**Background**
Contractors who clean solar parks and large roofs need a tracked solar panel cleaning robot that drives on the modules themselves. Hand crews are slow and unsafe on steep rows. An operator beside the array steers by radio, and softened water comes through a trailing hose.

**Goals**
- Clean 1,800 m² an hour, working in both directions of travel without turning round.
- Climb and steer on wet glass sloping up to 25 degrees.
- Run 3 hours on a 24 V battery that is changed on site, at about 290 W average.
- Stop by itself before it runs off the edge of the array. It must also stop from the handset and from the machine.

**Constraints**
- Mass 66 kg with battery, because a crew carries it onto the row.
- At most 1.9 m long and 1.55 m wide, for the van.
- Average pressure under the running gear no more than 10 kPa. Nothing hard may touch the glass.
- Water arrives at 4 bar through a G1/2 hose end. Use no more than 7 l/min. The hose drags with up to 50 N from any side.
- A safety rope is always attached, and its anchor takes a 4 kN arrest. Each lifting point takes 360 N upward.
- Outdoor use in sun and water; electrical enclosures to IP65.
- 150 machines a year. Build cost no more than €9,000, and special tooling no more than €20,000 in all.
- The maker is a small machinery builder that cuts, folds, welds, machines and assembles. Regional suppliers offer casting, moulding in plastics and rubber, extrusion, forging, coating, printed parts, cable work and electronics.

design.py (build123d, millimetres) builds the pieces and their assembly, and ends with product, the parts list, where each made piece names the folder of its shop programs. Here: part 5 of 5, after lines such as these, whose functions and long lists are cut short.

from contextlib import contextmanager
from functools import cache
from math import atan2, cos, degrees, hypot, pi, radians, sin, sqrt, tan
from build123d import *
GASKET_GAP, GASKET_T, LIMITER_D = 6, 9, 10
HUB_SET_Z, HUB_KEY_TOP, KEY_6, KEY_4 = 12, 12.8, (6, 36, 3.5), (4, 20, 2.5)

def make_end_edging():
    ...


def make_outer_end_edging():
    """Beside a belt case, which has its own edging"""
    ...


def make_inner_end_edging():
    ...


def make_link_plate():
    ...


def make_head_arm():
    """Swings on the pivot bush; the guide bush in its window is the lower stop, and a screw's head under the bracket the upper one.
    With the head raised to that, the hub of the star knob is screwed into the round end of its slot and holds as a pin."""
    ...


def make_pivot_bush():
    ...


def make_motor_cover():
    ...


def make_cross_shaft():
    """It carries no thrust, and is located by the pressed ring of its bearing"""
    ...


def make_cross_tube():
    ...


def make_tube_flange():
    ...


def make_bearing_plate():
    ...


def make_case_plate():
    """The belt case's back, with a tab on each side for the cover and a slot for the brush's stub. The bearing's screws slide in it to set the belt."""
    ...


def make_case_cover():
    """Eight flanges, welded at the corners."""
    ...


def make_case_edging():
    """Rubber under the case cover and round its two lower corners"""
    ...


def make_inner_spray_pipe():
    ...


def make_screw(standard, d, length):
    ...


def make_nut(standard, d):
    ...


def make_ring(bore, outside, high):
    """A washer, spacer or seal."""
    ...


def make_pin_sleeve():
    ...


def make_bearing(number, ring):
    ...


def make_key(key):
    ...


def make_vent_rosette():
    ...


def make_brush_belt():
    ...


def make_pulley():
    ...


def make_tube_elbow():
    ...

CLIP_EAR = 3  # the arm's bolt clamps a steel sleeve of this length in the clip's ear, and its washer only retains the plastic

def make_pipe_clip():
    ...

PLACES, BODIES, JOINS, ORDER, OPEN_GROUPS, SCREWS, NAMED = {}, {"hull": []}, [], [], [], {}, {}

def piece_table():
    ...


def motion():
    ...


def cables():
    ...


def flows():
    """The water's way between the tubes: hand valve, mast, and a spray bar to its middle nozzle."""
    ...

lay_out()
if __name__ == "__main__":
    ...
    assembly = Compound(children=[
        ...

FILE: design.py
        *[place * make_screw("ISO10642", 6, 30) for place in PLACES["Countersunk screw M6x30, thread lock"]],  # Countersunk screw M6x30, thread lock
        *[place * make_cross_shaft() for place in PLACES["Cross shaft"]],  # Cross shaft
        *[place * make_key(KEY_4) for place in PLACES["Key 4x4x20"]],  # Key 4x4x20
        *[place * make_cross_tube() for place in PLACES["Cross tube"]],  # Cross tube
        *[place * make_tube_flange() for place in PLACES["Tube flange"]],  # Tube flange
        *[place * make_bearing_plate() for place in PLACES["Bearing plate"]],  # Bearing plate
        *[place * make_bearing("6001", "inner") for place in PLACES["Bearing 6001 inner ring"]],  # Bearing 6001 inner ring
        *[place * make_bearing("6001", "outer") for place in PLACES["Bearing 6001 outer ring"]],  # Bearing 6001 outer ring
        *[place * make_case_plate() for place in PLACES["Case plate"]],  # Case plate
        *[place * make_screw("ISO4762", 8, 20) for place in PLACES["Cap screw M8x20, nylon patch"]],  # Cap screw M8x20, nylon patch
        *[place * make_screw("ISO4762", 8, 20) for place in PLACES["Cap screw M8x20, thread lock"]],  # Cap screw M8x20, thread lock
        *[place * make_screw("ISO4762", 5, 25) for place in PLACES["Cap screw M5x25, thread lock"]],  # Cap screw M5x25, thread lock
        *[place * make_nut("ISO4032", 5) for place in PLACES["Nut M5"]],  # Nut M5
        *[place * make_pulley() for place in PLACES["Pulley"]],  # Pulley
        *[place * make_screw("ISO4026", 4, 8) for place in PLACES["Set screw M4x8, nylon patch"]],  # Set screw M4x8, nylon patch
        *[place * make_brush_belt() for place in PLACES["Brush belt"]],  # Brush belt
        *[place * make_case_cover() for place in PLACES["Case cover"]],  # Case cover
        *[place * make_motor_cover() for place in PLACES["Motor cover"]],  # Motor cover
        *[place * make_vent_rosette() for place in PLACES["Vent rosette"]],  # Vent rosette
        *[place * make_inner_spray_pipe() for place in PLACES["Inner spray pipe"]],  # Inner spray pipe
        *[place * make_tube_elbow() for place in PLACES["Tube elbow"]],  # Tube elbow
        *[place * make_pipe_clip() for place in PLACES["Pipe clip"]],  # Pipe clip
        *[place * make_head_arm() for place in PLACES["Head arm"]],  # Head arm
        *[place * make_screw("ISO4762", 6, 8) for place in PLACES["Cap screw M6x8, thread lock"]],  # Cap screw M6x8, thread lock
        *[place * make_link_plate() for place in PLACES["Link plate"]],  # Link plate
        *[place * make_screw("ISO4762", 6, 25) for place in PLACES["Cap screw M6x25, with lock nut"]],  # Cap screw M6x25, with lock nut
        *[place * make_screw("ISO4762", 6, 20) for place in PLACES["Cap screw M6x20, with lock nut"]],  # Cap screw M6x20, with lock nut
        *[place * make_ring(6.4, LIMITER_D, CLIP_EAR) for place in PLACES["Clip sleeve"]],  # Clip sleeve
        *[place * make_nut("ISO7040", 6) for place in PLACES["Lock nut M6"]],  # Lock nut M6
        *[place * make_pin_sleeve() for place in PLACES["Pin sleeve"]],  # Pin sleeve
        *[place * make_pivot_bush() for place in PLACES["Pivot bush"]],  # Pivot bush
        *[place * make_screw("ISO7380", 8, 25) for place in PLACES["Button screw M8x25, with lock nut"]],  # Button screw M8x25, with lock nut
        *[place * make_ring(6.4, 12, 1.6) for place in PLACES["Washer M6"]],  # Washer M6
        *[place * make_ring(8.4, 16, 1.6) for place in PLACES["Washer M8"]],  # Washer M8
        *[place * make_nut("ISO7040", 8) for place in PLACES["Lock nut M8"]],  # Lock nut M8
        *[place * make_end_edging() for place in PLACES["End edging"]],  # End edging
        *[place * make_outer_end_edging() for place in PLACES["Outer end edging"]],  # Outer end edging
        *[place * make_inner_end_edging() for place in PLACES["Inner end edging"]],  # Inner end edging
        *[place * make_case_edging() for place in PLACES["Case edging"]],  # Case edging
    ])
    product = {
        "name": "Tracked solar panel cleaning robot",
        "yearly": 150,
        "pieces": piece_table(),
        "bodies": BODIES,
        "joins": JOINS,
        **motion(),
        "cables": cables(),
        "order": ORDER,
        "show": [{"move": {"front head lift": 8, "rear head lift": 8}, "seconds": 0.8},
                 {"move": {"front head lift": 0, "rear head lift": 0, "hose swivel": -40}, "seconds": 0.8},
                 {"move": {"roll": 600, "front cross shaft": 2160, "rear cross shaft": 2160, "hose swivel": -110}, "seconds": 2.6, "steady": True},
                 {"move": {"roll": 0, "front cross shaft": 3600, "rear cross shaft": 3600, "hose swivel": 0}, "seconds": 2, "steady": True}],
        "spec": {"grams": 66000, "volts": 24, "watts": 290, "run_hours": 3, "ip": 65, "mates": [["Ball valve-1", "G1/2"]], "use": "outdoor, wet, vehicle", "flows": flows(),
                 "loads": [{"on": "Arm socket-1", "newtons": 50, "way": [1, 0, 0]}, {"on": "Handle-1", "newtons": 360, "way": [0, 0, 1]},
                           {"on": "Lifting eye-1", "newtons": 4000, "way": [1, 0, 1]}]},
    }
